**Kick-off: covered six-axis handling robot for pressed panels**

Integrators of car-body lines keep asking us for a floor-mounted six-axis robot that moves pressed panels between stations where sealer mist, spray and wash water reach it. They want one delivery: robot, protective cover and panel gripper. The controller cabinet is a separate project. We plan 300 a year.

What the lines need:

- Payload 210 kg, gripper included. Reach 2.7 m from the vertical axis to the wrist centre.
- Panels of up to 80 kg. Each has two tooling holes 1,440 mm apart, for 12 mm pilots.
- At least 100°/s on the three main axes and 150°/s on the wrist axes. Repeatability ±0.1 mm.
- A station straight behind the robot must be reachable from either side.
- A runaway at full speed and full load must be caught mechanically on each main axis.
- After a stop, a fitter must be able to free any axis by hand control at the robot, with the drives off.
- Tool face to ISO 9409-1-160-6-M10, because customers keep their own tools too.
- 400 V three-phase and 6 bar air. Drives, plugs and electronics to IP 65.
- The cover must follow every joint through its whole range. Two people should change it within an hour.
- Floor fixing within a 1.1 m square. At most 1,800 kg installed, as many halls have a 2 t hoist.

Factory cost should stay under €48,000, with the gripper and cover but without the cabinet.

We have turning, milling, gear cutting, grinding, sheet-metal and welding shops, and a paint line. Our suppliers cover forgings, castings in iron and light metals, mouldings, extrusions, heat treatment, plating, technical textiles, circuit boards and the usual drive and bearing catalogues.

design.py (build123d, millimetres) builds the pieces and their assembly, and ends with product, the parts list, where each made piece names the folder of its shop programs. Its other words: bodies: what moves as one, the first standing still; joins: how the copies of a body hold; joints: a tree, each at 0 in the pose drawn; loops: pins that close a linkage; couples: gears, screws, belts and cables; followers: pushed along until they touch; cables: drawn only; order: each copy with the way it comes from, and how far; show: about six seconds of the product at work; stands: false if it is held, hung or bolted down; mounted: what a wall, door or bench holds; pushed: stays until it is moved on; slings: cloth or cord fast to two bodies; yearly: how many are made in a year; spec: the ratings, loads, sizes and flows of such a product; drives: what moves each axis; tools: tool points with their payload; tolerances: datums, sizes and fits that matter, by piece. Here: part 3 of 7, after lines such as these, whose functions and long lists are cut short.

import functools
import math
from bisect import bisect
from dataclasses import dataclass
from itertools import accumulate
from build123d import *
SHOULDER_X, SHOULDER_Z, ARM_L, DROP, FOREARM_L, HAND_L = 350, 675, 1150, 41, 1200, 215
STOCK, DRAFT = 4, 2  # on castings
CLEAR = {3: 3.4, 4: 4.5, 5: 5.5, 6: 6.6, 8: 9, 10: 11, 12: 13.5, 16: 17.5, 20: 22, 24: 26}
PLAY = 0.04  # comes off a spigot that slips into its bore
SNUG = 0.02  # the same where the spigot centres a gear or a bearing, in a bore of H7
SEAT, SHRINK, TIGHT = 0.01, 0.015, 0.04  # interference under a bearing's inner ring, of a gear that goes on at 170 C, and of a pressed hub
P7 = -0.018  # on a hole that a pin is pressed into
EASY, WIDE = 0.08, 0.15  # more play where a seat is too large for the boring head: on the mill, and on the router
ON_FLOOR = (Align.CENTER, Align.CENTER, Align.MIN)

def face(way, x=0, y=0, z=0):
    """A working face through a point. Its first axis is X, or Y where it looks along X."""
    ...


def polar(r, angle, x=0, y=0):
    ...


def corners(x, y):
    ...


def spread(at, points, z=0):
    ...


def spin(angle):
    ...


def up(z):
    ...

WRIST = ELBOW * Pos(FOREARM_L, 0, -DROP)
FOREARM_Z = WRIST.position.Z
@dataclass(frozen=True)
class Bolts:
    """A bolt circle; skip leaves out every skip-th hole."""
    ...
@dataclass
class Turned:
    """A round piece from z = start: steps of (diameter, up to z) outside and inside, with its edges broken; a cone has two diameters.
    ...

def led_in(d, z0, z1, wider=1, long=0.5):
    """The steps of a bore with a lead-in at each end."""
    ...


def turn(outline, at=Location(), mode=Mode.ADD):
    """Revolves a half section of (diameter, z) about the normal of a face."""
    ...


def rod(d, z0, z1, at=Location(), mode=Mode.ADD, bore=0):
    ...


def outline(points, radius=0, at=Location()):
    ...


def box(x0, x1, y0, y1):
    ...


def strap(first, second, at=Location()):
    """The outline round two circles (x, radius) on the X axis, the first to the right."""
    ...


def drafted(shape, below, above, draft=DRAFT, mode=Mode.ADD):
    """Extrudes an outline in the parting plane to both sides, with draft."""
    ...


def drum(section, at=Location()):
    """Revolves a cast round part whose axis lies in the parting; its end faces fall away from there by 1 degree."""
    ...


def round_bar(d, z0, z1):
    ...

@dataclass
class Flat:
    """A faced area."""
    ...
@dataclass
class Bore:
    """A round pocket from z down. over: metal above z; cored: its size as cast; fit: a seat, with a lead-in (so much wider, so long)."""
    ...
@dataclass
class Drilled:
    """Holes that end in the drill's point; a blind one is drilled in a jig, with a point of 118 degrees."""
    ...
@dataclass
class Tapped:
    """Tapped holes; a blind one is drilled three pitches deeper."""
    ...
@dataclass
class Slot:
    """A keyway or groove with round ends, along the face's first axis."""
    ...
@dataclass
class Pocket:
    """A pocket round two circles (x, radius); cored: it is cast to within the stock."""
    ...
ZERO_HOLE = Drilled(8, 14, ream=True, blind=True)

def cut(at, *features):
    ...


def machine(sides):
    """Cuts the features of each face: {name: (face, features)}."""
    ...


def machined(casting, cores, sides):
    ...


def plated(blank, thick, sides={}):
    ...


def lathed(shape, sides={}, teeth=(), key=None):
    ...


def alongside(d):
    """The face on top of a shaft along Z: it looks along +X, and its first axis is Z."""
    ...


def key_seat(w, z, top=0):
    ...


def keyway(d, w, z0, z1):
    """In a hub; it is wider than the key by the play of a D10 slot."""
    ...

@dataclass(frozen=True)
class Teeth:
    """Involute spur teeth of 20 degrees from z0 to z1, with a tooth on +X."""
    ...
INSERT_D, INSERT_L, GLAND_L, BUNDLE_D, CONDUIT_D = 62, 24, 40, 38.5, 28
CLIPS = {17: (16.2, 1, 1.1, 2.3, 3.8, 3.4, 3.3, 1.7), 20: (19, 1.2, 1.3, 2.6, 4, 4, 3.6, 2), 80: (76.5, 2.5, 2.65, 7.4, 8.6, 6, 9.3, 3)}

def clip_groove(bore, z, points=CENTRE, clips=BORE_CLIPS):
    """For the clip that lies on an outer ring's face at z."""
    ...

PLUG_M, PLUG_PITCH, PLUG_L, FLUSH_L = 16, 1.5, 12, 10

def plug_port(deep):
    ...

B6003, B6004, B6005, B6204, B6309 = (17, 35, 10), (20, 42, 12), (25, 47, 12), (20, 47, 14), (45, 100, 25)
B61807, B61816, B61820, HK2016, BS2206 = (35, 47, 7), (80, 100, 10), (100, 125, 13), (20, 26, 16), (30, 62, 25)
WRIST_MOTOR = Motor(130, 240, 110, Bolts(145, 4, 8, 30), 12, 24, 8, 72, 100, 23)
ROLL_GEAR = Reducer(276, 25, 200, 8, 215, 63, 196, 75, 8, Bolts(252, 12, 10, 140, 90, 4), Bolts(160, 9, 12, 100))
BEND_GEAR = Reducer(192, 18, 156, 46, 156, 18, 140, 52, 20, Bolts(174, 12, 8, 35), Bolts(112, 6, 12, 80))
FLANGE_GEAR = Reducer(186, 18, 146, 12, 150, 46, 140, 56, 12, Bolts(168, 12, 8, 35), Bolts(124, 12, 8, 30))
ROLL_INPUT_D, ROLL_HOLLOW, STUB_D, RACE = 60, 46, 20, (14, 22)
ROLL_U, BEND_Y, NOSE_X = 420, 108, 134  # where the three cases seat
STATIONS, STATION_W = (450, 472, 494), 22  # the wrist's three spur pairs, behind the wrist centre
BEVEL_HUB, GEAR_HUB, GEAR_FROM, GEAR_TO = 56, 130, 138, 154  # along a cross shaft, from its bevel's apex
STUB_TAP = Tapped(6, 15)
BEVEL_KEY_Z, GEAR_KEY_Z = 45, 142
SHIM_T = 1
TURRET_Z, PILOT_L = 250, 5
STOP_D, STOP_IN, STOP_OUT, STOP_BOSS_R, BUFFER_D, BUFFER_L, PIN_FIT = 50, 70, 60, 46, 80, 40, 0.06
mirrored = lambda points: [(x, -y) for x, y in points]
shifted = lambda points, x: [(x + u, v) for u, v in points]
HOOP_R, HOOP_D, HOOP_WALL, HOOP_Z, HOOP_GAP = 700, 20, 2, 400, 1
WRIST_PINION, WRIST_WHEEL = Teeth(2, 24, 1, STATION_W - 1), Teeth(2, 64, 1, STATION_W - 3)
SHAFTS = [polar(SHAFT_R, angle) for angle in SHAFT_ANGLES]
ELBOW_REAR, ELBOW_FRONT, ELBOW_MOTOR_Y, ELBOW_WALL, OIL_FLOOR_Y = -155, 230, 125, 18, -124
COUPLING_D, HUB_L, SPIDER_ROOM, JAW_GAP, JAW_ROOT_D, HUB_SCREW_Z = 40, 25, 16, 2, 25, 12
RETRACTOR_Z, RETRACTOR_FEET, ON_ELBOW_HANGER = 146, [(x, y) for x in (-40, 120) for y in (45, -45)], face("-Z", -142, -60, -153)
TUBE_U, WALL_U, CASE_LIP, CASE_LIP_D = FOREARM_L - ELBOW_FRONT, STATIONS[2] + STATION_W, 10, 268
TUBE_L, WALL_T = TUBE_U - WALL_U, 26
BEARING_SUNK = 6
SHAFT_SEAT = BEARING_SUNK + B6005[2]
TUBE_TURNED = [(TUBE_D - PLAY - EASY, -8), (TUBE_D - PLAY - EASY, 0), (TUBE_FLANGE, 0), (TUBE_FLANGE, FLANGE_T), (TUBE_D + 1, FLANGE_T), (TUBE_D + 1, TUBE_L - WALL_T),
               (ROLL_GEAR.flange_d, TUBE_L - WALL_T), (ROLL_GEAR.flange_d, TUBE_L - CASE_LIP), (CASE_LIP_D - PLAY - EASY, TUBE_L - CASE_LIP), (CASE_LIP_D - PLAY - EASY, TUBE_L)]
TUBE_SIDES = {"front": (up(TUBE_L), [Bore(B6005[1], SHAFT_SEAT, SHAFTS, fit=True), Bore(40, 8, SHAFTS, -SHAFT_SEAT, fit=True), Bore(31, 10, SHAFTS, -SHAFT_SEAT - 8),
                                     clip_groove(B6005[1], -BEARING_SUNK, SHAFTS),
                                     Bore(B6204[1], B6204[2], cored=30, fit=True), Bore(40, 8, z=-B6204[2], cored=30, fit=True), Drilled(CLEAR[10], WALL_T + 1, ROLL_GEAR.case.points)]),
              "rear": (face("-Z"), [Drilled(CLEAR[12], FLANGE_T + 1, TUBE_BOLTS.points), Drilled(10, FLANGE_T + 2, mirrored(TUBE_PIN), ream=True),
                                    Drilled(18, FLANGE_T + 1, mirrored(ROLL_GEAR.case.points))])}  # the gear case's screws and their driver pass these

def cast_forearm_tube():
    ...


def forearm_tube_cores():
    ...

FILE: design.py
def make_forearm_tube():
    with BuildPart() as tube:
        add(cast_forearm_tube())
        add(forearm_tube_cores(), mode=Mode.SUBTRACT)
        turn([(0, -8), *TUBE_TURNED, (0, TUBE_L)], mode=Mode.INTERSECT)
        machine(TUBE_SIDES)
    return tube.part


GEAR_CASE_L = WALL_U + CASE_LIP - ROLL_U
GEAR_CASE = Turned(0, [(ROLL_GEAR.flange_d, GEAR_CASE_L)], [(CASE_LIP_D, CASE_LIP), (224, GEAR_CASE_L - 18), (ROLL_GEAR.spigot_d, GEAR_CASE_L)])
GEAR_CASE_SIDES = {"rear": (face("-Z", z=CASE_LIP), [Bore(60, 68, mirrored(SHAFTS)), Drilled(CLEAR[10], GEAR_CASE_L - CASE_LIP, mirrored(ROLL_GEAR.case.points))])}
on_gear_case = lambda angle, z=46: spin(angle) * face("+X", ROLL_GEAR.flange_d / 2, 0, z)
GEAR_CASE_PORTS = [on_gear_case(90), on_gear_case(255)]  # filler and drain
CUFF_TABS, CUFF_SCREW_US = (165, 195), (434, 454)
CUFF_SCREWS = [on_gear_case(angle, WALL_U + CASE_LIP - u) for angle in CUFF_TABS for u in CUFF_SCREW_US]
GEAR_CASE_JIG = {"filler": (GEAR_CASE_PORTS[0], [plug_port(22)]), "drain": (GEAR_CASE_PORTS[1], [plug_port(28)]), "zero hole": (on_gear_case(90, 92), [ZERO_HOLE]),
                 **{f"cuff plate {k}": (at, [Tapped(8, 16)]) for k, at in enumerate(CUFF_SCREWS, 1)}}
SHAFT_D, LAND_L, JOURNAL_D, HUB_KEY_Z = 30, 20, B6005[0], 13
SHAFT_FROM = ELBOW_REAR + WRIST_MOTOR.shaft_l + SPIDER_ROOM
SHAFT_L, JOURNAL_L = FOREARM_L - STATIONS[0] - 0.5 - SHAFT_FROM, 3 * STATION_W + SHAFT_SEAT - 0.5
SHAFT_LAND = (28, SHAFT_L - JOURNAL_L - LAND_L, SHAFT_L - JOURNAL_L)  # hardened and plunge-ground for the seal
DRIVE_SHAFT = Turned(0, [(WRIST_MOTOR.shaft - SNUG, HUB_L), (SHAFT_D, SHAFT_LAND[1]), SHAFT_LAND[::2], (JOURNAL_D + SEAT, SHAFT_L)], end_hole=Tapped(8, 18))
DRIVE_SHAFT_SIDES = {"key seats": (alongside(JOURNAL_D), [key_seat(8, HUB_KEY_Z, (WRIST_MOTOR.shaft - JOURNAL_D) / 2), *(key_seat(8, FOREARM_L - SHAFT_FROM - u - STATION_W / 2) for u in STATIONS)])}
ON_HUB = alongside(COUPLING_D) * Pos(-HUB_SCREW_Z, 0)
HUB_TAP = Tapped(5, 5, through=True)
PINION = Turned(0, [(31, WRIST_PINION.z0), (WRIST_PINION.tip_d, WRIST_PINION.z1), (31, STATION_W)], [(JOURNAL_D + 0.03, STATION_W)], 0)
SLEEVE_RING, SHAFT_SPACER = (Turned(0, [(31, long)], [(JOURNAL_D + 0.1, long)], 0.3) for long in (STATION_W, BEARING_SUNK))
MIDDLE_D, WHEEL_W = 40, STATION_W - 2
WHEEL_BORES = {"Roll": ROLL_INPUT_D, "Bend": MIDDLE_D, "Flange": STUB_D}


def make_gear_case():
    return lathed(GEAR_CASE, GEAR_CASE_SIDES | GEAR_CASE_JIG)


@functools.cache
def make_drive_shaft():
    return lathed(DRIVE_SHAFT, DRIVE_SHAFT_SIDES)


def claws(count, first, z0, z1):
    """Sectors of 30 degrees round a coupling's axis."""
    with BuildSketch(Plane.XZ, mode=Mode.PRIVATE) as section:
        Polygon(*box(JAW_ROOT_D / 2, COUPLING_D / 2, z0, z1), align=None)
    claw = revolve(section.sketch, Axis.Z, 30, mode=Mode.PRIVATE)
    add([spin(first - 15 + 360 * k / count) * claw for k in range(count)])


@functools.cache
def make_coupling_hub():
    """Its face lies at z = 0."""
    with BuildPart() as hub:
        Turned(-HUB_L, [(COUPLING_D, 0)], [(WRIST_MOTOR.shaft, 0)], 0).build()
        claws(3, 90, 0, SPIDER_ROOM - JAW_GAP)
        keyway(WRIST_MOTOR.shaft, 8, -HUB_L, 0)
        cut(ON_HUB, HUB_TAP)
    return hub.part


@functools.cache
def make_coupling_spider():
    with BuildPart() as spider:
        rod(JAW_ROOT_D, JAW_GAP, SPIDER_ROOM - JAW_GAP, bore=18)
        claws(6, 0, JAW_GAP, SPIDER_ROOM - JAW_GAP)
    return spider.part


@functools.cache
def make_wrist_pinion():
    return lathed(PINION, teeth=[WRIST_PINION], key=(JOURNAL_D, 8, 0, STATION_W))


@functools.cache
def make_spacer_sleeve():
    return lathed(SLEEVE_RING)


@functools.cache
def make_drive_shaft_spacer():
    return lathed(SHAFT_SPACER)


def wheel_blank(axis):
    """It goes on warm, by hand, up to its shaft's shoulder or circlip; the two large bores grow enough to take a tighter fit."""
    bore = WHEEL_BORES[axis]
    return Turned(0, [(bore + 16, WRIST_WHEEL.z0), (WRIST_WHEEL.tip_d, WRIST_WHEEL.z1), (bore + 16, WHEEL_W)], led_in(bore - (SHRINK if bore == STUB_D else TIGHT), 0, WHEEL_W), 0)


def make_wrist_wheel(axis):
    return lathed(wheel_blank(axis), teeth=[WRIST_WHEEL], key=(WHEEL_BORES[axis], 6, 0, WHEEL_W))


WASHER_T, SHAFT_WASHER, GEAR_WASHER = 4, (8.4, 30), (6.4, 25)


def washer_blank(bore, d):
    with BuildSketch() as blank:
        Circle(d / 2)
        Circle(bore / 2, mode=Mode.SUBTRACT)
    return blank.sketch


@functools.cache
def make_end_washer(size):
    return plated(washer_blank(*size), WASHER_T)


def make_sealing_cap(d):
    with BuildPart() as cap:
        Turned(0, [(d, 7)], [(0, 2), (d - 5, 7)]).build()
    return cap.part


# ---------------------------------------------------------------- wrist
# The bend axis is driven through cheek A (+Y), the flange through cheek B (-Y). Shafts along the forearm have z = -u.
CHEEK_GEAR, IDLERS = Teeth(2.5, 40, GEAR_FROM, GEAR_TO), {"A": Teeth(2.5, 64, GEAR_FROM, GEAR_TO), "B": Teeth(2.5, 40, GEAR_FROM, GEAR_TO)}
IDLER_U = {side: CHEEK_GEAR.pitch_r + idler.pitch_r for side, idler in IDLERS.items()}
CROSS_U = {side: 2 * u for side, u in IDLER_U.items()}
LARGE_BEVEL, SMALL_BEVEL = (3.5, 24), (2.5, 20)
CHEEK_IN, CHEEK_FLOOR, CHEEK_OUT, COVER_T, FORK_BOSS = 102, 122, 165, 6, 80
CHEEK, CHEEK_POCKET = ((0, 111), (-CROSS_U["A"], 85)), ((0, 99), (-CROSS_U["A"], 73))
COVER_SCREWS = [polar(105, a) for a in (0, 48, -48, 96, -96)] + [(-140, 91.5), (-140, -91.5)] + [polar(79, a, -CROSS_U["A"]) for a in (96, -96, 152, -152)]
COVER_PLUG, KEEPERS = [(-45, 62)], Bolts(142, 3, 6, 16, 0)  # the keepers hold the trunnion bearing in
FORK_U, NECK_D = ROLL_U - ROLL_GEAR.face, 264
CARTRIDGE_D, CARTRIDGE_BOLTS, TRUNNION_BOLTS, SWIVEL_BOLTS = 92, Bolts(106, 4, 6, 20), Bolts(80, 6, 8, 70), Bolts(244, 6, 6, 35, 0)
COLLAR_W, IDLER_PIN_D, DRUM_A, DRUM_B, CAVITY_D = 60, 25, BEND_Y - BEND_GEAR.face, 66, 62
WEB_U, NOSE_BEARING_U = 144, 166  # the inner shaft's front bearing lies in the web between the cheeks
# The trunnion's bearing and the inner shaft's rear one are pressed on their shafts first. Their outer rings are a push fit, and have end room to float in
END_ROOM, SEAL_SEAT_Y = 0.5, 87
TRUNNION_BEARING_Y, TRUNNION_SEAT_L = CHEEK_FLOOR - END_ROOM - B61820[2], B61820[2] + 2 * END_ROOM
# The tilt housing's nose meets one of two pads on the web, about a degree past the range.
BEND_PAD, BEND_PAD_SCREWS = (100, 30, 10), [(40, 0), (-40, 0)]
ON_BEND_PADS = [Pos(-CROSS_U["B"], 0) * Rot(0, angle, 0) * face("+X", 58) for angle in (37, -37)]


def cast_fork():
    rear = -FORK_U - PILOT_L
    with BuildPart() as casting:
        for side in (1, -1):
            slab = drafted(outline(box(-400, 150, *sorted((side * (CHEEK_IN - 1), side * (CHEEK_OUT + 5))))), 120, 120, 1, Mode.PRIVATE)
            add(slab & extrude(strap(*CHEEK, face("-Y")), 200, both=True, mode=Mode.PRIVATE))
        for way, d in (("+Y", 200), ("-Y", 160)):
            drum([(0, FORK_BOSS - 1), (d - 12, FORK_BOSS - 1), (d, FORK_BOSS + 6), (d, CHEEK_IN + 6), (0, CHEEK_IN + 6)], face(way))
        web = extrude(strap((-CROSS_U["B"], 60), (-CROSS_U["A"] - 10, 70), face("-Y")), CHEEK_IN + 6, both=True, mode=Mode.PRIVATE)
        add(web - [extrude(outline(corners(CHEEK_OUT, BEND_PAD[1]), 0, at), BEND_PAD[2], mode=Mode.PRIVATE) for at in ON_BEND_PADS])
        drum([(0, rear - 4.5), (NECK_D, rear - 4.5), (NECK_D, rear + 15), (216, rear + 27), (196, rear + 42), (130, rear + 75), (0, rear + 75)], face("+X"))
    return casting.part


def fork_cores():
    with BuildPart() as core:
        extrude(strap((-CROSS_U["B"] - 4, 42), (-CROSS_U["A"] - 6, 50), face("-Y")), 58, both=True)
        drum([(0, -FORK_U - 70), (CARTRIDGE_D, -FORK_U - 70), (CARTRIDGE_D, -317.5), (134, -315.5), (134, -299), (76, -272), (0, -272)], face("+X"))
        for way, x, d in (("+Y", -184, 40), ("-Y", -277, 44)):
            turn(Turned(36, [(d, CHEEK_IN - 2)], edge=6).outline(), face(way, x))
        for side, way, bore in (("A", "+Y", BEND_GEAR.spigot_d - 8), ("B", "-Y", 104)):
            rod(CARTRIDGE_D - 8, 40, CHEEK_OUT, face(way, -CROSS_U[side]))
            drum(round_bar(bore, FORK_BOSS - 4, CHEEK_OUT), face(way))
            pocket = [(x, r - STOCK) for x, r in CHEEK_POCKET]
            slab = drafted(outline(box(-400, 150, *sorted((y if side == "A" else -y) for y in (CHEEK_FLOOR + 3, CHEEK_OUT + 50)))), 120, 120, 1, Mode.PRIVATE)
            add(slab & extrude(strap(*pocket, face("-Y")), 250, both=True, mode=Mode.PRIVATE))
        rod(52, WEB_U, NOSE_BEARING_U + 5, face("-X"), Mode.SUBTRACT)
    return [core.part]


def cheek(side):
    floor, cross, idler = CHEEK_FLOOR - CHEEK_OUT, [(-CROSS_U[side], 0)], [(-IDLER_U[side], 0)]
    return [Flat(-346, 112, -112, 112, over=6), Pocket(*CHEEK_POCKET, -floor), Bore(CARTRIDGE_D, CHEEK_FLOOR - 56, cross, floor, cored=CARTRIDGE_D - 8, fit=True),
            Bore(IDLER_PIN_D, 18, idler, floor, fit=True), Tapped(6, 14, shifted(CARTRIDGE_BOLTS.points, -CROSS_U[side]), floor), Tapped(5, 12, COVER_SCREWS)]


FORK_SIDES = {
    "cheek A": (face("+Y", y=CHEEK_OUT), [*cheek("A"), Bore(BEND_GEAR.flange_d + 2, CHEEK_FLOOR - BEND_Y, z=CHEEK_FLOOR - CHEEK_OUT, cored=BEND_GEAR.spigot_d - 8),
                                          Bore(BEND_GEAR.spigot_d, BEND_Y - FORK_BOSS + 2, z=BEND_Y - CHEEK_OUT, cored=BEND_GEAR.spigot_d - 8, fit=True),
                                          Tapped(8, 19, BEND_GEAR.case.points, BEND_Y - CHEEK_OUT)]),
    "cheek B": (face("-Y", y=-CHEEK_OUT), [*cheek("B"), Bore(B61820[1], TRUNNION_SEAT_L, z=CHEEK_FLOOR - CHEEK_OUT, cored=104, fit=True),
                                           Bore(120, CHEEK_FLOOR - TRUNNION_SEAT_L - SEAL_SEAT_Y, z=CHEEK_FLOOR - TRUNNION_SEAT_L - CHEEK_OUT, cored=104, fit=True),
                                           Tapped(6, 14, KEEPERS.points, CHEEK_FLOOR - CHEEK_OUT)]),
    "rear": (face("-X", -FORK_U - PILOT_L), [Flat(-134, 134, -134, 134, over=7), Bore(ROLL_GEAR.carrier_d + EASY, PILOT_L, cored=CARTRIDGE_D, fit=True),
                                             Bore(B6309[1], B6309[2], z=-PILOT_L, cored=CARTRIDGE_D, fit=True), Tapped(12, 33, ROLL_GEAR.carrier.points, -PILOT_L),
                                             Tapped(6, 12, SWIVEL_BOLTS.points)]),
    "web": (face("+X", -WEB_U), [Bore(42, 0, over=5), Bore(B6003[1], NOSE_BEARING_U - WEB_U, fit=True), Bore(29, 7, z=WEB_U - NOSE_BEARING_U),
                                 clip_groove(B6003[1], WEB_U - NOSE_BEARING_U + B6003[2])])}

FORK_JIG = {"roll zero": (face("+Z", 3 - FORK_U, 0, NECK_D / 2), [ZERO_HOLE]), "bend zero": (face("+Z", 0, -92, FORK_BOSS), [ZERO_HOLE]),
            **{f"pad {k}": (at, [Tapped(5, 10, BEND_PAD_SCREWS)]) for k, at in enumerate(ON_BEND_PADS, 1)}}


def make_fork():
    return machined(cast_fork(), fork_cores(), FORK_SIDES | FORK_JIG)


@functools.cache
def make_bend_pad():
    with BuildPart() as pad:
        Box(*BEND_PAD, align=ON_FLOOR)
        cut(up(BEND_PAD[2]), Bore(10, 6, BEND_PAD_SCREWS), Drilled(CLEAR[5], BEND_PAD[2], BEND_PAD_SCREWS))
    return pad.part


def cover_blank():
    with BuildSketch() as blank:
        add(strap(*CHEEK))
        with Locations(COVER_SCREWS):
            Circle(CLEAR[5] / 2, mode=Mode.SUBTRACT)
    return blank.sketch


COVER_SIDES = {"outside": (up(COVER_T), [Tapped(PLUG_M, COVER_T, COVER_PLUG, through=True, pitch=PLUG_PITCH)])}


@functools.cache
def make_cheek_cover():
    return plated(cover_blank(), COVER_T, COVER_SIDES)


def cast_tilt_housing():
    with BuildPart() as casting:
        drum([(0, -DRUM_B - 4), (144, -DRUM_B - 4), (156, -DRUM_B + 4), (156, DRUM_A + 8), (0, DRUM_A + 8)], face("+Y"))
        drum(round_bar(184, -8, 8), face("+Y"))
        drum([(0, 40), (112, 40), (116, 80), (170, 106), (186, 112), (186, NOSE_X + 4), (0, NOSE_X + 4)], face("+X"))
    return casting.part


def tilt_housing_cores():
    with BuildPart() as core:
        drum([(0, -DRUM_B - 46), (56, -DRUM_B - 46), (56, -40), (116, -36), (124, -30), (124, 18), (116, 24), (0, 30)], face("+Y"))
        drum([(0, 0), (72, 0), (72, 82), (130, 116), (138, 124), (138, NOSE_X + 50), (0, NOSE_X + 50)], face("+X"))
    return [core.part]


TILT_SIDES = {
    "reducer side": (face("+Y", y=DRUM_A + 4), [Bore(158, 0, over=7), Bore(BEND_GEAR.carrier_d, 4, fit=True), Tapped(12, 23, BEND_GEAR.carrier.points, -4)]),
    "trunnion side": (face("-Y", y=-DRUM_B), [Bore(158, 0, over=7, cored=56), Bore(CAVITY_D, 8, cored=56, fit=True), Tapped(8, 18, TRUNNION_BOLTS.points)]),
    "nose": (face("+X", NOSE_X) * spin(90), [Flat(-95, 95, -95, 95, over=7), Bore(FLANGE_GEAR.spigot_d + EASY, FLANGE_GEAR.spigot_l + 2, cored=60, fit=True),
                                  Tapped(8, 35, FLANGE_GEAR.case.points, through=True)])}
TILT_PORTS = [face("+Z", 0, -20, 78), face("-Z", 0, -20, -78)]  # filler and drain
TILT_JIG = {"filler": (TILT_PORTS[0], [plug_port(18)]), "drain": (TILT_PORTS[1], [plug_port(18)]),
            "bend zero": (face("+Z", 0, -52, 78), [ZERO_HOLE]), "flange zero": (face("+Z", NOSE_X - 12, 0, 93), [ZERO_HOLE])}


def make_tilt_housing():
    return machined(cast_tilt_housing(), tilt_housing_cores(), TILT_SIDES | TILT_JIG)


BEARING_SEATS = [(B6004[1], COLLAR_W + B6004[2]), (36, GEAR_HUB - B6004[2]), (B6004[1], GEAR_HUB)]
CARTRIDGE = Turned(COLLAR_W, [(CARTRIDGE_D - PLAY, CHEEK_FLOOR), (120, GEAR_HUB)], BEARING_SEATS)
CARTRIDGE_SIDES = {"flange": (up(GEAR_HUB), [Drilled(CLEAR[6], GEAR_HUB - CHEEK_FLOOR, CARTRIDGE_BOLTS.points)])}
TRUNNION_D, TRUNNION_SHOULDER_D, TRUNNION_SHOULDER_L = B61820[0] + SEAT, 106, 4  # the bearing's inner ring is pressed up to the shoulder
TRUNNION = Turned(COLLAR_W, [(CAVITY_D - PLAY, DRUM_B), ((94.5, TRUNNION_D), DRUM_B + 8), (TRUNNION_D, TRUNNION_BEARING_Y - TRUNNION_SHOULDER_L),
                             (TRUNNION_SHOULDER_D, TRUNNION_BEARING_Y), (TRUNNION_D, GEAR_HUB)], BEARING_SEATS)  # the cone opens the seal's lip
TRUNNION_SIDES = {"outer face": (up(GEAR_HUB), [Bore(14, 9, TRUNNION_BOLTS.points), Drilled(CLEAR[8], GEAR_HUB - 9 - DRUM_B, TRUNNION_BOLTS.points, -9)])}
CROSS_SHAFT = Turned(28, [(STUB_D + SEAT, BEVEL_HUB), (26, COLLAR_W), (STUB_D + SEAT, GEAR_TO - 0.5)], end_hole=STUB_TAP)
BEARING_SPACER = Turned(COLLAR_W + B6004[2], [(26, GEAR_HUB - B6004[2])], [(STUB_D + 0.1, GEAR_HUB - B6004[2])], 0.3)
CROSS_SHAFT_SIDES = {"key seats": (alongside(STUB_D), [key_seat(6, BEVEL_KEY_Z), key_seat(6, GEAR_KEY_Z)])}
# The cheek gears are shrunk on: warm, their bores clear the shafts by 0.02; cold, the fit holds 100 N m against a peak of 59, and the key is only a safeguard.
CHEEK_GEAR_BLANK = Turned(GEAR_HUB, [(27, GEAR_HUB + 2), (40, GEAR_FROM), (CHEEK_GEAR.tip_d, GEAR_TO)], led_in(STUB_D + SEAT - SHRINK, GEAR_HUB, GEAR_TO), 0)
IDLER_PIN = Turned(CHEEK_FLOOR - 17, [(IDLER_PIN_D + PIN_FIT, CHEEK_FLOOR), (28, GEAR_TO - B6204[2]), (B6204[0], GEAR_TO - 0.5)], end_hole=STUB_TAP)
BEVEL_A_HUB = FORK_U - B6309[2] - CROSS_U["A"]
MIDDLE_FROM, MIDDLE_TO, INNER_FROM, INNER_TO = -STATIONS[2] + 1, -CROSS_U["A"] - 32, -WALL_U - B6204[2], -WEB_U - 8
MIDDLE_KEYS, INNER_KEYS = (-STATIONS[1] - STATION_W / 2, -CROSS_U["A"] - 48), (-STATIONS[2] - STATION_W / 2, -CROSS_U["B"] - BEVEL_KEY_Z)
MIDDLE_SHAFT = Turned(MIDDLE_FROM, [(MIDDLE_D, -STATIONS[1] - 1), (44, -FORK_U - 5), (52, -FORK_U), (B6309[0] + SEAT, B6309[2] - FORK_U), (MIDDLE_D + SEAT, MIDDLE_TO)],
                      [(HK2016[1], MIDDLE_FROM + HK2016[2]), (22, MIDDLE_TO - HK2016[2]), (HK2016[1], MIDDLE_TO)])
MIDDLE_SHAFT_SIDES = {"key seats": (alongside(MIDDLE_D), [key_seat(6, z) for z in MIDDLE_KEYS])}
# The inner shaft runs in bearings on both sides of its bevel. The front one takes the thrust, through a circlip and a shim that is chosen to leave no end play.
# That bearing's outer ring lies between a shoulder and a circlip in the fork's web, so the shaft can't slide forward into its mesh
INNER_CLIPS = (-STATIONS[2] - 1, -CROSS_U["B"] - BEVEL_HUB - CLIPS[STUB_D][1], B6003[2] + SHIM_T - NOSE_BEARING_U)  # at the wheel, the bevel and the shim
INNER_SHAFT = Turned(INNER_FROM, [(STUB_D, -NOSE_BEARING_U), (B6003[0] + SEAT, INNER_TO)],
                     grooves=[(CLIPS[d][0], z - 0.05, z - 0.05 + CLIPS[d][2]) for d, z in zip((STUB_D, STUB_D, B6003[0]), INNER_CLIPS)])
REAR_SHIM_T, REAR_SHIM_U = 0.5, WALL_U - END_ROOM  # the rear bearing stops on this shim, which keeps the wheel's hub off its outer ring
INNER_SHAFT_SIDES = {"key seats": (alongside(STUB_D), [key_seat(6, z) for z in INNER_KEYS])}
SWIVEL_L = 35
SWIVEL_RING = Turned(0, [(ROLL_GEAR.flange_d, SWIVEL_L)], [(220, SWIVEL_L)], 1)
SWIVEL_SIDES = {"rear": (up(SWIVEL_L), [Bore(11, 9, SWIVEL_BOLTS.points), Drilled(CLEAR[6], SWIVEL_L - 9, SWIVEL_BOLTS.points, -9)])}
# The tool face is ISO 9409-1-160-6-M10: pilot 100 H7, pin hole 10 H7.
TOOL_D, TOOL_PILOT, TOOL_BOLTS, TOOL_PIN, TOOL_T = 200, 100, Bolts(160, 6, 10, 35), [(80, 0)], HAND_L - NOSE_X - FLANGE_GEAR.face
TOOL_FLANGE = Turned(-TOOL_T - 3, [(TOOL_D, 0)], [(FLANGE_GEAR.carrier_d, -TOOL_T), (60, -8), (TOOL_PILOT, 0)], 1)
TOOL_FLANGE_SIDES = {"tool face": (Location(), [Bore(14, 11, FLANGE_GEAR.carrier.points), Drilled(CLEAR[8], TOOL_T - 11, FLANGE_GEAR.carrier.points, -11),
                                                Tapped(10, TOOL_T + 3, TOOL_BOLTS.points, through=True), Drilled(10, 14, TOOL_PIN, ream=True)])}
TOOL_FLANGE_JIG = {"zero hole": (face("-X", -TOOL_D / 2, 0, -12), [ZERO_HOLE])}


@functools.cache
def make_cartridge():
    return lathed(CARTRIDGE, CARTRIDGE_SIDES)


def make_trunnion():
    return lathed(TRUNNION, TRUNNION_SIDES)


@functools.cache
def make_cross_shaft():
    return lathed(CROSS_SHAFT, CROSS_SHAFT_SIDES)


@functools.cache
def make_bearing_spacer():
    return lathed(BEARING_SPACER)


@functools.cache
def make_cheek_gear():
    return lathed(CHEEK_GEAR_BLANK, teeth=[CHEEK_GEAR], key=(STUB_D, 6, GEAR_HUB, GEAR_TO))


def idler_blank(side):
    return Turned(GEAR_FROM, [(IDLERS[side].tip_d, GEAR_TO)], [(41, GEAR_TO - B6204[2]), (B6204[1] - TIGHT / 2, GEAR_TO)], 0)


def make_idler(side):
    return lathed(idler_blank(side), teeth=[IDLERS[side]])


@functools.cache
def make_idler_pin():
    return lathed(IDLER_PIN)


def make_middle_shaft():
    return lathed(MIDDLE_SHAFT, MIDDLE_SHAFT_SIDES)


def make_inner_shaft():
    return lathed(INNER_SHAFT, INNER_SHAFT_SIDES)


def make_swivel_ring():
    return lathed(SWIVEL_RING, SWIVEL_SIDES)


def make_tool_flange():
    return lathed(TOOL_FLANGE, TOOL_FLANGE_SIDES | TOOL_FLANGE_JIG)


# ---------------------------------------------------------------- gripper, in the tool's frame
# The neck's foot has a spigot and a pin of its own in the adapter; six screws of class 12.9 go through both into the tool flange, and hold 3.3 kN m
# An outrigger behind the frame plate joins the spine to the neck, tube to tube, so that the plates carry only their own clamps
ADAPTER_T, ADAPTER_BORE, NECK_FOOT_T, NECK_PIN, GRIP_T, PLATE_Z = 30, 60, 14, [(-80, 0)], 10, 359
SPINE_D, SPINE_WALL, SPINE_Y, SPINE_FROM, SPINE_TO, GRIP_NECK_D = 89, 4, 245, -660, 935, 114.3
SPINE_Z, END_SHIFTS = PLATE_Z - SPINE_D / 2, (0, -1440)  # the left end is like the right
SADDLE_T, SADDLE_XS = 6, (805, 845)  # two saddles under each end plate lead its load round the spine
SADDLE = [(-190, SPINE_D / 2), (-190, 30), (-50, -52), (-20, -52), (-20, SPINE_D / 2)]
COLLAR_D, COLLAR_L, COLLARS = 108, 56, (-425, 80, 211, 718, 903)
RISER_D, RISER_X, RISER_ANGLE, RISER_L = 48, 526, 110, 560
POST, POST_D = ((803, 47), (882, 300)), 35
BRACE, CROSS_BAR, BAR_D = ((61, -208), (228, 69)), ((-58, -72), (113, -85)), 22
FRAME = [(120, 287), (176, 282), (178, 167), (288, 167), (294, 178), (350, 178), (350, 116), (199, 116), (197, 95), (240, 79), (236, 42), (302, 42), (302, -28), (187, -28),
         (153, -102), (63, -220), (143, -286), (143, -345), (95, -374), (-3, -356), (-3, -257), (-46, -233), (-97, -204), (-97, -168), (-157, -168), (-157, -53), (-138, -4),
         (-122, 37), (-178, 37), (-178, 103), (-85, 103), (-45, 205), (-66, 276), (-290, 281), (-290, 379), (-160, 386), (-148, 458), (22, 414), (46, 307), (46, 200),
         (46, 117), (85, 69), (120, 83)]
FRAME_SLOTS, FRAME_HOLES = [(153, 1, 20), (114, -45, 20), (100, -286, -35)], [(2, 72), (22, 107)]
END_PLATE = [(700, 208), (778, 208), (800, 275), (868, 275), (852, 150), (920, 146), (920, 60), (935, 15), (935, -90), (865, -90), (850, -66), (718, -66), (690, -48),
             (520, -48), (520, 22), (704, 25)]
# What is screwed to the plates: x, y and the way it points.
FRAME_BLOCKS, END_BLOCKS = [(-142, 69, 0), (-61, -170, 70), (265, 7, 0), (318, 147, 0), (-89, 315, 150)], [(738, 176, 0), (747, 107, 0), (884, 108, 0), (656, -8, 0)]
FRAME_PAD, END_PAD, YELLOW_BLOCK = (-1, -22, 0), (569, -13, 0), (789, -22, 0)
FRAME_CLAMPS, END_CLAMP, VALVES = [(26, -325, 70), (-127, -133, 90), (-121, 424, -30)], (901, -60, 90), (-213, 332, 0)
# The panel lies in one plane, REST_H over the plates: on locators, pads, edge rests and the anvils of the clamps, which reach in over its rim. All else stays under that plane.
# A round and a flat-sided pilot in the two end pads enter its tooling holes
REST_H, VALVES_H, PILOT_D, PILOT_HEAD, PILOT_IN, PILOT_OUT = 46, 42, 10, 12, 20, 12
BLOCK_L, BLOCK_W, BLOCK_SLOT, BLOCK_FLOOR, PAD_L, PAD_W, REST_L, REST_W = 62, 56, 20, 20, 90, 66, 124, 76
FIXING = [(18, 0), (-18, 0)]
CLAMP_PIVOT, CLAMP_OPEN = (18, REST_H + 12), 100
VANE, VANE_W, VANE_T = (70, 60), 30, 5


def seat(x, y, angle, z=0):
    return Pos(x, y, z) * spin(angle)


def fixings(seats):
    return [tuple(p.position)[:2] for place in seats for p in spread(seat(*place), FIXING)]


def lying(ends, z):
    """A face at the first end of a bar that lies at height z, looking along it."""
    (x0, y0), (x1, y1) = ends
    return seat(x0, y0, math.degrees(math.atan2(y1 - y0, x1 - x0)), z) * face("+X")


ADAPTER = Turned(-6, [(TOOL_PILOT - PLAY, 0), (TOOL_D, ADAPTER_T)], [(ADAPTER_BORE, ADAPTER_T)], 1)
ADAPTER_SIDES = {"front": (up(ADAPTER_T), [Drilled(CLEAR[10], ADAPTER_T, TOOL_BOLTS.points), Drilled(10 + P7, 13, NECK_PIN, ream=True, blind=True)]),
                 "back": (face("-Z"), [Drilled(10 + P7, 13, TOOL_PIN, ream=True, blind=True)])}
NECK_FOOT = Turned(-6, [(ADAPTER_BORE - PLAY, 0), (TOOL_D, NECK_FOOT_T)], [(48, NECK_FOOT_T)], 1)
NECK_FOOT_SIDES = {"front": (up(NECK_FOOT_T), [Drilled(CLEAR[10], NECK_FOOT_T, TOOL_BOLTS.points), Drilled(10, NECK_FOOT_T + 1, NECK_PIN, ream=True)])}
OUTRIGGER_SIDES = {"neck cope": (face("+Y") * spin(90), [Bore(GRIP_NECK_D, SPINE_D + 2, z=SPINE_D / 2 + 1, cored=118)]),
                   "spine cope": (face("+X", z=SPINE_Y) * spin(90), [Bore(SPINE_D, SPINE_D + 2, z=SPINE_D / 2 + 1, cored=76)])}
# The conduit ends in a heavy block clamp DIN 3015-2, on a lug that is welded to neck and foot: its length, height, width and cover plate
BLOCK_CLAMP, CLAMP_R, CLAMP_ANGLE, CLAMP_SCREWS = (70, 48, 30, 8), 160, 120, [(22.5, 0), (-22.5, 0)]
CLAMP_LUG_SIDES = {"front": (up(GRIP_T), [Tapped(10, GRIP_T, CLAMP_SCREWS, through=True)])}
FRAME_SIDES = {"front": (up(GRIP_T), [Tapped(8, GRIP_T, fixings([*FRAME_BLOCKS, FRAME_PAD]), through=True)])}
END_SIDES = {"front": (up(GRIP_T), [Tapped(8, GRIP_T, fixings([*END_BLOCKS, END_PAD, YELLOW_BLOCK]), through=True)])}
COLLAR = Turned(-COLLAR_L / 2, [(COLLAR_D, COLLAR_L / 2)], [(SPINE_D + 0.3, COLLAR_L / 2)], 1)
COLLAR_SIDES = {"screw": (alongside(COLLAR_D), [Tapped(8, 12, through=True)])}
RISER_SIDES = {"cope": (Rot(0, 90 - RISER_ANGLE, 0) * face("-X") * spin(90), [Bore(SPINE_D, 86, z=43, cored=20)])}
BLOCK_SIDES = {"top": (up(REST_H), [Slot(BLOCK_SLOT, REST_H - BLOCK_FLOOR, -BLOCK_L / 2 - 12, BLOCK_L / 2 + 12), Drilled(CLEAR[8], BLOCK_FLOOR, FIXING, BLOCK_FLOOR - REST_H)])}
PAD_SIDES = {"top": (up(REST_H), [Bore(14, 10, FIXING), Drilled(CLEAR[8], REST_H - 10, FIXING, -10), Drilled(PILOT_D + P7, PILOT_IN + 2, ream=True)])}
REST_SIDES = {"top": (up(REST_H), [Slot(30, 20, -REST_L / 2 - 17, 32), Drilled(CLEAR[8], REST_H - 20, FIXING, -20)])}


def make_adapter():
    return lathed(ADAPTER, ADAPTER_SIDES)


def saddle_blank():
    with BuildSketch() as blank:
        add(outline(SADDLE))
        Circle(SPINE_D / 2, mode=Mode.SUBTRACT)
    return blank.sketch


def frame_blank():
    with BuildSketch() as blank:
        add(outline(FRAME, 6))
        with Locations([seat(*slot) for slot in FRAME_SLOTS]):
            SlotOverall(40, 18, mode=Mode.SUBTRACT)
        with Locations(FRAME_HOLES):
            Circle(9, mode=Mode.SUBTRACT)
        with Locations(fixings([*FRAME_CLAMPS, VALVES])):
            Circle(CLEAR[8] / 2, mode=Mode.SUBTRACT)
    return blank.sketch


def end_plate_blank():
    with BuildSketch() as blank:
        add(outline(END_PLATE, 6))
        with Locations(fixings([END_CLAMP])):
            Circle(CLEAR[8] / 2, mode=Mode.SUBTRACT)
    return blank.sketch


def clamp_lug_blank():
    long, _, wide, _ = BLOCK_CLAMP
    with BuildSketch() as blank:
        add(outline(box(GRIP_NECK_D / 2 - CLAMP_R, long / 2 + 3, -wide / 2, wide / 2)))
        fillet(blank.vertices().group_by(Axis.X)[-1], 6)
    return blank.sketch


def make_clamp_lug():
    return plated(clamp_lug_blank(), GRIP_T, CLAMP_LUG_SIDES)


def vane_blank():
    with BuildSketch() as blank:
        add(outline(box(-VANE[0], VANE[1], -VANE_W / 2, VANE_W / 2), 6))
        Circle(CLEAR[8] / 2, mode=Mode.SUBTRACT)
    return blank.sketch


def make_neck_foot():
    return lathed(NECK_FOOT, NECK_FOOT_SIDES)


@functools.cache
def make_saddle():
    return plated(saddle_blank(), SADDLE_T)


def make_frame_plate():
    return plated(frame_blank(), GRIP_T, FRAME_SIDES)


@functools.cache
def make_end_plate():
    return plated(end_plate_blank(), GRIP_T, END_SIDES)


def make_guide_vane():
    return plated(vane_blank(), VANE_T)


# Sawn tube and bar: diameter, wall (0 for bar), from, to.
SAWN = {"Neck": (GRIP_NECK_D, 5, 0, PLATE_Z - ADAPTER_T - NECK_FOOT_T), "Spine": (SPINE_D, SPINE_WALL, SPINE_FROM, SPINE_TO),
        "Outrigger": (SPINE_D, SPINE_WALL, 40, SPINE_Y - 19), "Riser": (RISER_D, 3, 20, RISER_L),
        "Post": (POST_D, 0, 0, round(math.dist(*POST))), "Brace": (BAR_D, 0, 0, round(math.dist(*BRACE))), "Cross bar": (BAR_D, 0, 0, round(math.dist(*CROSS_BAR)))}


@functools.cache
def make_sawn(name):
    d, wall, z0, z1 = SAWN[name]
    with BuildPart() as tube:
        rod(d, z0, z1, bore=wall and d - 2 * wall)
        machine({"Riser": RISER_SIDES, "Outrigger": OUTRIGGER_SIDES}.get(name, {}))
    return tube.part


@functools.cache
def make_collar():
    return lathed(COLLAR, COLLAR_SIDES)


@functools.cache
def make_tube_plug(d, wall):
    with BuildPart() as plug:
        Turned(-16, [(d - 2 * wall, 0), (d - 2, 4), (0.6 * d, 10)], [(d - 2 * wall - 5, 0), (0, 10)], 1).build()
    return plug.part


def milled_block(length, wide, high, sides):
    with BuildPart() as block:
        Box(length, wide, high, align=ON_FLOOR)
        machine(sides)
    return block.part


@functools.cache
def make_locator():
    return milled_block(BLOCK_L, BLOCK_W, REST_H, BLOCK_SIDES)


@functools.cache
def make_rest_pad():
    return milled_block(PAD_L, PAD_W, REST_H, PAD_SIDES)


@functools.cache
def make_edge_rest():
    return milled_block(REST_L, REST_W, REST_H, REST_SIDES)


def make_pilot(relieved):
    """Its shank is pressed in until the head seats. The flat-sided one locates only across X."""
    with BuildPart() as pin:
        Turned(-PILOT_IN, [(PILOT_D + 0.03, 0), (PILOT_HEAD, 4), ((PILOT_HEAD, 4), PILOT_OUT)], edge=0.3).build()
        for side in (1, -1) * relieved:
            extrude(outline(box(*sorted((3 * side, PILOT_HEAD * side)), -PILOT_HEAD, PILOT_HEAD)), PILOT_OUT, mode=Mode.SUBTRACT)
    return pin.part


UNIT_TAPS = Tapped(8, 12, FIXING, through=True)
JAW_AXIS = face("-Y", CLAMP_PIVOT[0], 0, CLAMP_PIVOT[1])


@functools.cache
def make_clamp_body():
    with BuildPart() as body:
        extrude(outline([(-36, 0), (36, 0), (36, REST_H + 22), (26, REST_H + 32), (-20, REST_H + 32), (-36, REST_H + 22)], 5, face("-Y")), 23, both=True)
        extrude(outline(box(-21, 21, 8, REST_H + 14), 16, face("+X", -36)), -24)
        extrude(outline(box(36, 84, -12, 12), 4), REST_H)
        extrude(outline(box(-28, -10, -9, 9), 2, up(REST_H + 22)), 16)
        rod(12, 0, 10, spread(face("+Z", -48, 0, REST_H + 10), [(0, 9), (0, -9)]))
        rod(16.1, -30, 30, JAW_AXIS, Mode.SUBTRACT)
        cut(face("-Z"), UNIT_TAPS)
    return body.part


@functools.cache
def make_clamp_jaw():
    """It holds a panel of 1 mm against the body's anvil."""
    with BuildPart() as jaw:
        rod(16, -31, 31, JAW_AXIS)
        for z in (23.1, -31):
            extrude(strap((36, 8), (0, 13), JAW_AXIS * up(z)), 7.9)
        extrude(outline(box(49, 60, -24, 24), 0, up(REST_H + 6)), 12)
        extrude(outline(box(55, 86, -9, 9), 3, up(REST_H + 8)), 12)
        rod(14, REST_H + 1, REST_H + 26, Pos(75, 0))
    return jaw.part


def make_valve_terminal():
    with BuildPart() as terminal:
        extrude(outline([(-76, -20), (-52, -50), (70, -50), (70, 50), (-48, 50)], 5), VALVES_H)
        chamfer(terminal.edges().group_by(Axis.Z)[-1], 4)
        cut(face("-Z"), UNIT_TAPS)
    return terminal.part


# ---------------------------------------------------------------- dress pack
# The gripper's cable and hose lie in a conduit. It turns round the sprung slide of a retractor on the elbow housing, runs through a guide under the cuff,
# and ends in a clamp on the gripper's neck. It pays out 0.8 m: a turn of roll or of flange, or half a turn of each; the controller limits their sum.
TRAY_FROM, TRAY_TO, TRAY_W, TRAY_H, TRAY_WALL, LANE_Y, LANE_Z, SLIDE_X = -190, 400, 216, 38, 3, 90, 22, 30
# The guide stands so far out that the rolling fork, 204 in radius and 225 with its cap, passes inside the conduit. Its mouth is a trumpet of the conduit's least bend.
GUIDE_R, GUIDE_FROM, GUIDE_TO, GUIDE_D, GUIDE_FLANGE_T, GUIDE_SCREWS, CONDUIT_BEND = 245, -36, 46, 38, 5, [(0, 38), (0, -38)], 84
# It sits in a plate that closes the cuff's far side, and whose two bent tabs lie on the gear case.
CLOTH, CUFF_R, CUFF_DEEP, CUFF_PLATE_U, CUFF_T, CUFF_BEND_R, TAB_W, TAB_L, TAB_RELIEF = 2, 140, 280, 410, 6, 9, 28, 54, 6
TAB_ROOT = ROLL_GEAR.flange_d / 2 + CUFF_T + CUFF_BEND_R
CUFF_PLATE_SIDES = {"front": (up(CUFF_T), [Tapped(6, CUFF_T, shifted(GUIDE_SCREWS, -GUIDE_R), through=True)])}


def make_retractor():
    with BuildPart() as retractor:
        extrude(outline(box(TRAY_FROM, TRAY_TO, -TRAY_W / 2, TRAY_W / 2), 10), TRAY_H)
        extrude(outline(box(TRAY_FROM + TRAY_WALL, TRAY_TO - TRAY_WALL, TRAY_WALL - TRAY_W / 2, TRAY_W / 2 - TRAY_WALL), 7, up(TRAY_WALL)), TRAY_H, mode=Mode.SUBTRACT)
        rod(CONDUIT_D + 2, -12, 1, spread(face("+X", TRAY_TO, z=LANE_Z), [(LANE_Y, 0), (-LANE_Y, 0)]), Mode.SUBTRACT)
        rod(2 * LANE_Y - CONDUIT_D - 2, LANE_Z - CONDUIT_D / 2, TRAY_H - 2, Pos(SLIDE_X, 0))
        rod(26, SLIDE_X, TRAY_TO, face("+X", z=LANE_Z))
        rod(CLEAR[8], 0, TRAY_WALL, spread(Location(), RETRACTOR_FEET), Mode.SUBTRACT)
    return retractor.part


def crescent():
    """The flat of the cuff plate: its rim follows the cuff's oval in arcs, and it is notched for the tabs."""
    rim = [((CLOTH - CUFF_DEEP) * math.cos(a), (CUFF_R - CLOTH) * math.sin(a)) for a in (math.radians(9 * k) for k in range(-8, 9))]
    with BuildSketch() as flat:
        with BuildLine():
            for k in range(0, len(rim) - 1, 2):
                ThreePointArc(*rim[k:k + 3])
            Polyline(rim[-1], (0, 0), rim[0])
        make_face()
        Circle(ROLL_GEAR.flange_d / 2 + 1, mode=Mode.SUBTRACT)
        add([outline(corners(TAB_ROOT, TAB_W / 2 + TAB_RELIEF), 0, spin(angle)) for angle in CUFF_TABS], mode=Mode.SUBTRACT)
        with Locations((-GUIDE_R, 0)):
            Circle(GUIDE_D / 2 + 0.25, mode=Mode.SUBTRACT)
    return flat.sketch


def make_cuff_plate():
    inner, outer = CUFF_BEND_R, CUFF_BEND_R + CUFF_T
    bend = lambda r, angle: polar(r, angle, TAB_ROOT, -CUFF_BEND_R)
    with BuildPart() as tab:
        with BuildSketch(Plane.XZ):
            with BuildLine():
                for r in (inner, outer):
                    ThreePointArc(bend(r, 90), bend(r, 135), bend(r, 180))
                Line(bend(inner, 90), bend(outer, 90))
                Polyline(bend(inner, 180), (TAB_ROOT - inner, -TAB_L), (TAB_ROOT - outer, -TAB_L), bend(outer, 180))
            make_face()
        extrude(amount=TAB_W / 2, both=True)
        rod(CLEAR[8], 0, TAB_ROOT, [face("+X", z=CUFF_PLATE_U - u) for u in CUFF_SCREW_US], Mode.SUBTRACT)
    with BuildPart() as plate:
        extrude(crescent(), CUFF_T, dir=(0, 0, 1))
        add([spin(angle) * tab.part for angle in CUFF_TABS])
        machine(CUFF_PLATE_SIDES)
    return plate.part


def make_conduit_guide():
    """Its flange lies on z = 0."""
    bore, flare = CONDUIT_D + 3, 2 * (CONDUIT_BEND - math.sqrt(CONDUIT_BEND ** 2 - (GUIDE_TO - GUIDE_FLANGE_T) ** 2))
    with BuildPart() as guide:
        with BuildSketch():
            SlotCenterToCenter(math.dist(*GUIDE_SCREWS), 18, rotation=90)
            Circle(GUIDE_D / 2 + 4)
        extrude(amount=GUIDE_FLANGE_T)
        Turned(GUIDE_FROM, [(GUIDE_D, GUIDE_FLANGE_T), ((GUIDE_D, GUIDE_D + flare), GUIDE_TO)]).build()
        with BuildSketch(Plane.XZ):
            with BuildLine():
                Polyline((bore / 2, GUIDE_FLANGE_T), (bore / 2, GUIDE_FROM + 8), (bore / 2 + 2, GUIDE_FROM), (0, GUIDE_FROM), (0, GUIDE_TO), ((bore + flare) / 2, GUIDE_TO))
                RadiusArc((bore / 2, GUIDE_FLANGE_T), ((bore + flare) / 2, GUIDE_TO), CONDUIT_BEND)
            make_face()
        revolve(axis=Axis.Z, mode=Mode.SUBTRACT)
        rod(CLEAR[6], 0, GUIDE_FLANGE_T, spread(Location(), GUIDE_SCREWS), Mode.SUBTRACT)
    return guide.part


def make_conduit_clamp():
    """Both halves and the cover plate, drawn as one"""
    long, high, wide, cover = BLOCK_CLAMP
    with BuildPart() as clamp:
        extrude(outline(corners(long / 2, wide / 2), 4), high + cover)
        rod(CONDUIT_D, -wide, wide, face("+Y", z=high / 2), Mode.SUBTRACT)
        cut(up(high + cover), Drilled(CLEAR[10], high + cover, CLAMP_SCREWS))
    return clamp.part


# ---------------------------------------------------------------- suit
# Each zone is a tube of two panels. A row crosses it from (a1, a2) to (b1, b2) in the plane of the seam;
# it stands out by depth, is as full as n says (2 an ellipse, 5 boxy), and may end in a slim tail.
KINK, TAPE_W, TAPE_T = 70, 18, 3.5
CAP_DEPTH = 150
SKIRT = [(-706, 300, 706, 300, 706, 2.0, 706, 2.0, 0),
         (-718, 345, 718, 345, 718, 2.0, 718, 2.0, 0),
         (-712, HOOP_Z, 712, HOOP_Z, 712, 2.0, 712, 2.0, 0),
         (-690, 465, 730, 480, 672, 2.1, 680, 2.3, 0),
         (-655, 545, 745, 580, 610, 2.2, 625, 2.8, 0),
         (-612, 630, 690, 665, 555, 2.3, 560, 3.4, 0),
         (-596, 700, 560, 725, 520, 2.8, 510, 4.0, 0),
         (-598, 760, 400, 775, 500, 3.0, 480, 4.4, 20),
         (-600, 800, 342, 810, 485, 3.0, 465, 4.6, 120),
         (-604, 860, 344, 870, 465, 2.8, 450, 4.6, 170),
         (-606, 920, 330, 940, 445, 2.7, 440, 4.4, 180),
         (-606, 965, 285, 988, 435, 2.8, 432, 4.2, 150),
         (-604, 1000, 150, 1004, 428, 2.8, 428, 4.0, 20),
         (-604, 1040, 128, 1040, 420, 2.8, 425, 4.0, 0)]
SLEEVE = [SKIRT[-1],
          (-620, 1100, 98, 1100, 410, 2.9, 420, 4.0, 0),
          (-612, 1160, 76, 1160, 400, 3.0, 415, 4.0, 0),
          (-620, 1250, 76, 1250, 395, 3.0, 415, 4.0, 0),
          (-622, 1360, 52, 1360, 400, 3.0, 410, 4.0, 0),
          (-628, 1440, 40, 1440, 405, 3.1, 405, 4.0, 0),
          (-640, 1490, 32, 1490, 415, 3.2, 400, 4.0, 0)]
HOOD = [SLEEVE[-1],
        (-668, 1525, 88, 1570, 432, 3.4, 400, 4.0, 0),
        (-700, 1565, 130, 1660, 448, 3.6, 400, 4.0, 0),
        (-725, 1595, 126, 1810, 460, 3.8, 402, 4.2, 0),
        (-745, 1615, 104, 1960, 462, 4.0, 406, 4.6, 0),
        (-755, 1625, 60, 2025, 462, 4.0, 410, 5.0, 0),
        (-770, 1640, -130, 2056, 460, 4.2, 414, 6.0, 0),
        (-785, 1652, -290, 2082, 452, 4.2, 412, 6.0, 0),
        (-800, 1664, -430, 2096, 430, 4.0, 390, 5.0, 0),
        (-815, 1674, -570, 2148, 380, 3.6, 325, 3.6, 0),
        (-828, 1682, -720, 2156, 300, 3.2, 260, 3.0, 0),
        (-838, 1688, -775, 2110, 240, 2.9, 238, 3.0, 0),
        (-850, 1694, -815, 2010, 185, 2.6, 224, 3.0, 0),
        (-870, 1698, -870, 1970, 160, 2.5, 224, 2.9, 0)]
CUFF_X, COLLAR_X, CAP_X, NOSE_R, NOSE_Y, BAND_W = -1113, -1127, -1165, 95, -150, 20  # the cuff is deeper on the far side, over the conduit's guide
FOREARM_SLEEVE = [HOOD[-1],
                  (-915, 1692, -915, 1968, 152, 2.4, 244, 2.7, 0),
                  (-960, 1681, -960, 1968, 146, 2.2, 266, 2.3, 0),
                  (-1040, 1680, -1040, 1968, 146, 2.2, 282, 2.3, 0),
                  *((x, FOREARM_Z - CUFF_R, x, FOREARM_Z + CUFF_R, CUFF_R, 2.0, CUFF_DEEP, 2.0, 0) for x in (CUFF_X + BAND_W, CUFF_X))]
# The wrist cap turns the corner in plan; its rows give x and y, then the height below and above the forearm line.
WRIST_CAP = [(CAP_X, -142, CAP_X, 142, 185, 6.0, 185, 6.0, 0),
             (-1200, -144, -1200, 142, 185, 6.2, 185, 6.2, 0),
             (-1270, -144, -1280, 142, 185, 6.5, 185, 6.5, 0),
             (-1330, -143, -1400, 146, 185, 6.5, 185, 6.5, 0),
             (-1358, -138, -1540, 146, 184, 6.5, 182, 6.5, 0),
             (-1370, -136, -1632, 84, 184, 6.5, 182, 6.5, 0),
             (-1376, -134, -1654, -10, 184, 6.5, 182, 6.5, 0),
             (-1380, -133, -1640, -92, 182, 4.6, 181, 4.6, 0),
             (-1386, -135, -1630, -128, 166, 2.8, 166, 2.8, 0),
             (-1402, -142, -1616, -141, 118, 2.1, 118, 2.1, 0),
             (WRIST.position.X + NOSE_R, NOSE_Y, WRIST.position.X - NOSE_R, NOSE_Y, NOSE_R, 2.0, NOSE_R, 2.0, 0)]
CORD_D, NOSE_BAND_W = 2.5, 15  # cords tie the skirt to its hoop
HOOP_ROW, LOOP_R = 0.1, HOOP_R + HOOP_D / 2 + CORD_D
PATCH_R = LOOP_R + CLOTH + 1.5 * TAPE_T - 0.5
STRAP_X, STRAP_W, STRAP_Z, LOOPS = 585, 38, 364.5, [22.5 + 45 * k for k in range(-4, 4)]
# Folds: height (negative for a furrow), half width, and the line that they follow.
FOLDS = [(30, 30, (-380, 770), (-200, 670), (-40, 590), (90, 540)), (-24, 24, (-350, 780), (-160, 740), (40, 680), (200, 660)),
         (26, 26, (-100, 910), (-50, 800), (80, 710), (200, 690)), (22, 22, (-120, 920), (-240, 860), (-350, 790)),
         (-20, 20, (-60, 980), (-160, 930), (-280, 910)), (22, 22, (-10, 1020), (60, 910), (160, 820)),
         (-20, 20, (-80, 920), (30, 830), (130, 780)), (28, 28, (60, 640), (210, 640), (370, 600), (540, 500)),
         (-22, 24, (90, 600), (270, 580), (430, 510), (510, 470)), (20, 24, (130, 520), (270, 490), (420, 450)),
         (-16, 22, (-300, 660), (-170, 560), (-40, 500)), (-14, 20, (-240, 430), (-90, 480), (50, 530)),
         (16, 24, (160, 780), (320, 790), (450, 730)), (16, 22, (-430, 770), (-530, 600), (-590, 450)),
         (-14, 20, (-390, 700), (-420, 540), (-420, 430)), (-24, 20, (-280, 1270), (-170, 1240), (-70, 1220), (-10, 1270)),
         (22, 24, (-310, 1130), (-190, 1200), (-70, 1190)), (-18, 18, (-420, 1390), (-300, 1350), (-190, 1340), (-50, 1400)),
         (16, 18, (-430, 1440), (-300, 1420), (-210, 1400)), (-14, 16, (-190, 1430), (-100, 1450), (-20, 1470)),
         (18, 20, (10, 1190), (80, 1090), (120, 990)), (-16, 18, (-30, 1130), (40, 1040), (110, 950)),
         (16, 20, (-380, 870), (-320, 960), (-210, 1020)), (-12, 20, (-410, 1520), (-310, 1580), (-200, 1590), (-80, 1540)),
         (10, 20, (-380, 1630), (-210, 1640), (-60, 1600)), (11, 20, (-170, 1740), (-60, 1790), (80, 1800)),
         (-9, 18, (-140, 1710), (0, 1730), (90, 1740)), (11, 20, (-610, 2050), (-540, 1900), (-480, 1750)),
         (-9, 20, (-540, 2000), (-480, 1880), (-470, 1790)), (9, 18, (-40, 1840), (0, 1900), (50, 1930)),
         (-9, 20, (-640, 1720), (-530, 1650), (-460, 1560))]
# Gathers: from z, to z, height, spacing across the cloth, spacing along it.
GATHERS = [(290, 385, 11, 85, 900), (1000, 1475, 13, 420, 105), (800, 1000, 8, 260, 130), (420, 800, 6, 330, 260)]
RUCHE = (8, 300, 74)  # the same for the forearm sleeve and the wrist cap

# Seam tapes, each as places (across, along) on its panel.
TAPES = {"Hoop": ("Skirt", (0.002, 0.1), (0.5, 0.1), (0.998, 0.1)),
         "Skirt front": ("Skirt", (0.37, 0.112), (0.34, 0.22), (0.31, 0.36), (0.32, 0.52), (0.35, 0.71), (0.33, 0.82), (0.35, 0.98)),
         "Skirt rear": ("Skirt", (0.64, 0.52), (0.66, 0.46), (0.67, 0.38), (0.7, 0.34), (0.73, 0.29), (0.77, 0.25), (0.82, 0.2)),
         "Balancer": ("Skirt", (0.74, 0.44), (0.81, 0.46), (0.89, 0.45)),
         "Motor cap": ("Skirt", (0.81, 0.81), (0.86, 0.83), (0.92, 0.85), (0.92, 0.79), (0.94, 0.71)),
         "Sleeve front": ("Arm sleeve", (0.37, 0.12), (0.36, 0.39), (0.36, 0.68), (0.36, 0.94)),
         "Sleeve rear": ("Arm sleeve", (0.72, 0.16), (0.73, 0.43), (0.73, 0.71), (0.77, 0.95)),
         "Hood hem": ("Hood", (0.39, 0.03), (0.47, 0.02), (0.57, 0.02), (0.64, 0.03), (0.74, 0.03)),
         "Hood front": ("Hood", (0.365, 0.045), (0.34, 0.09), (0.27, 0.21), (0.28, 0.46), (0.34, 0.58), (0.4, 0.65)),
         "Hood crown": ("Hood", (0.69, 0.78), (0.7, 0.71), (0.74, 0.66), (0.68, 0.55), (0.69, 0.47), (0.72, 0.44), (0.7, 0.34), (0.76, 0.31), (0.78, 0.28), (0.82, 0.22), (0.81, 0.16), (0.82, 0.07)),
         "Forearm": ("Forearm sleeve", (0.38, 0.03), (0.36, 0.3), (0.29, 0.6), (0.24, 0.88)),
         "Wrist": ("Wrist cap", (0.16, 0.02), (0.15, 0.11), (0.17, 0.23), (0.2, 0.34), (0.22, 0.45), (0.3, 0.58))}
# A panel is sewn from gores that are cut flat, with fullness for the folds. Their seams lie under the tapes and at even steps between them; the panel is drawn as one piece
# By zone: the tapes that run along it, the gores beside and between them, and where a seam crosses it.
GORES = {"Skirt": (["Skirt front", "Skirt rear"], (2, 2, 4), (0.1, 0.45, 0.82)), "Arm sleeve": (["Sleeve front", "Sleeve rear"], (1, 1, 1), ()), "Hood": (["Hood front", "Hood crown"], (3, 2, 2), ()),
         "Forearm sleeve": (["Forearm"], (1, 2), ()), "Wrist cap": (["Wrist"], (2, 5), ())}
SEAM_ALLOWANCE = 6
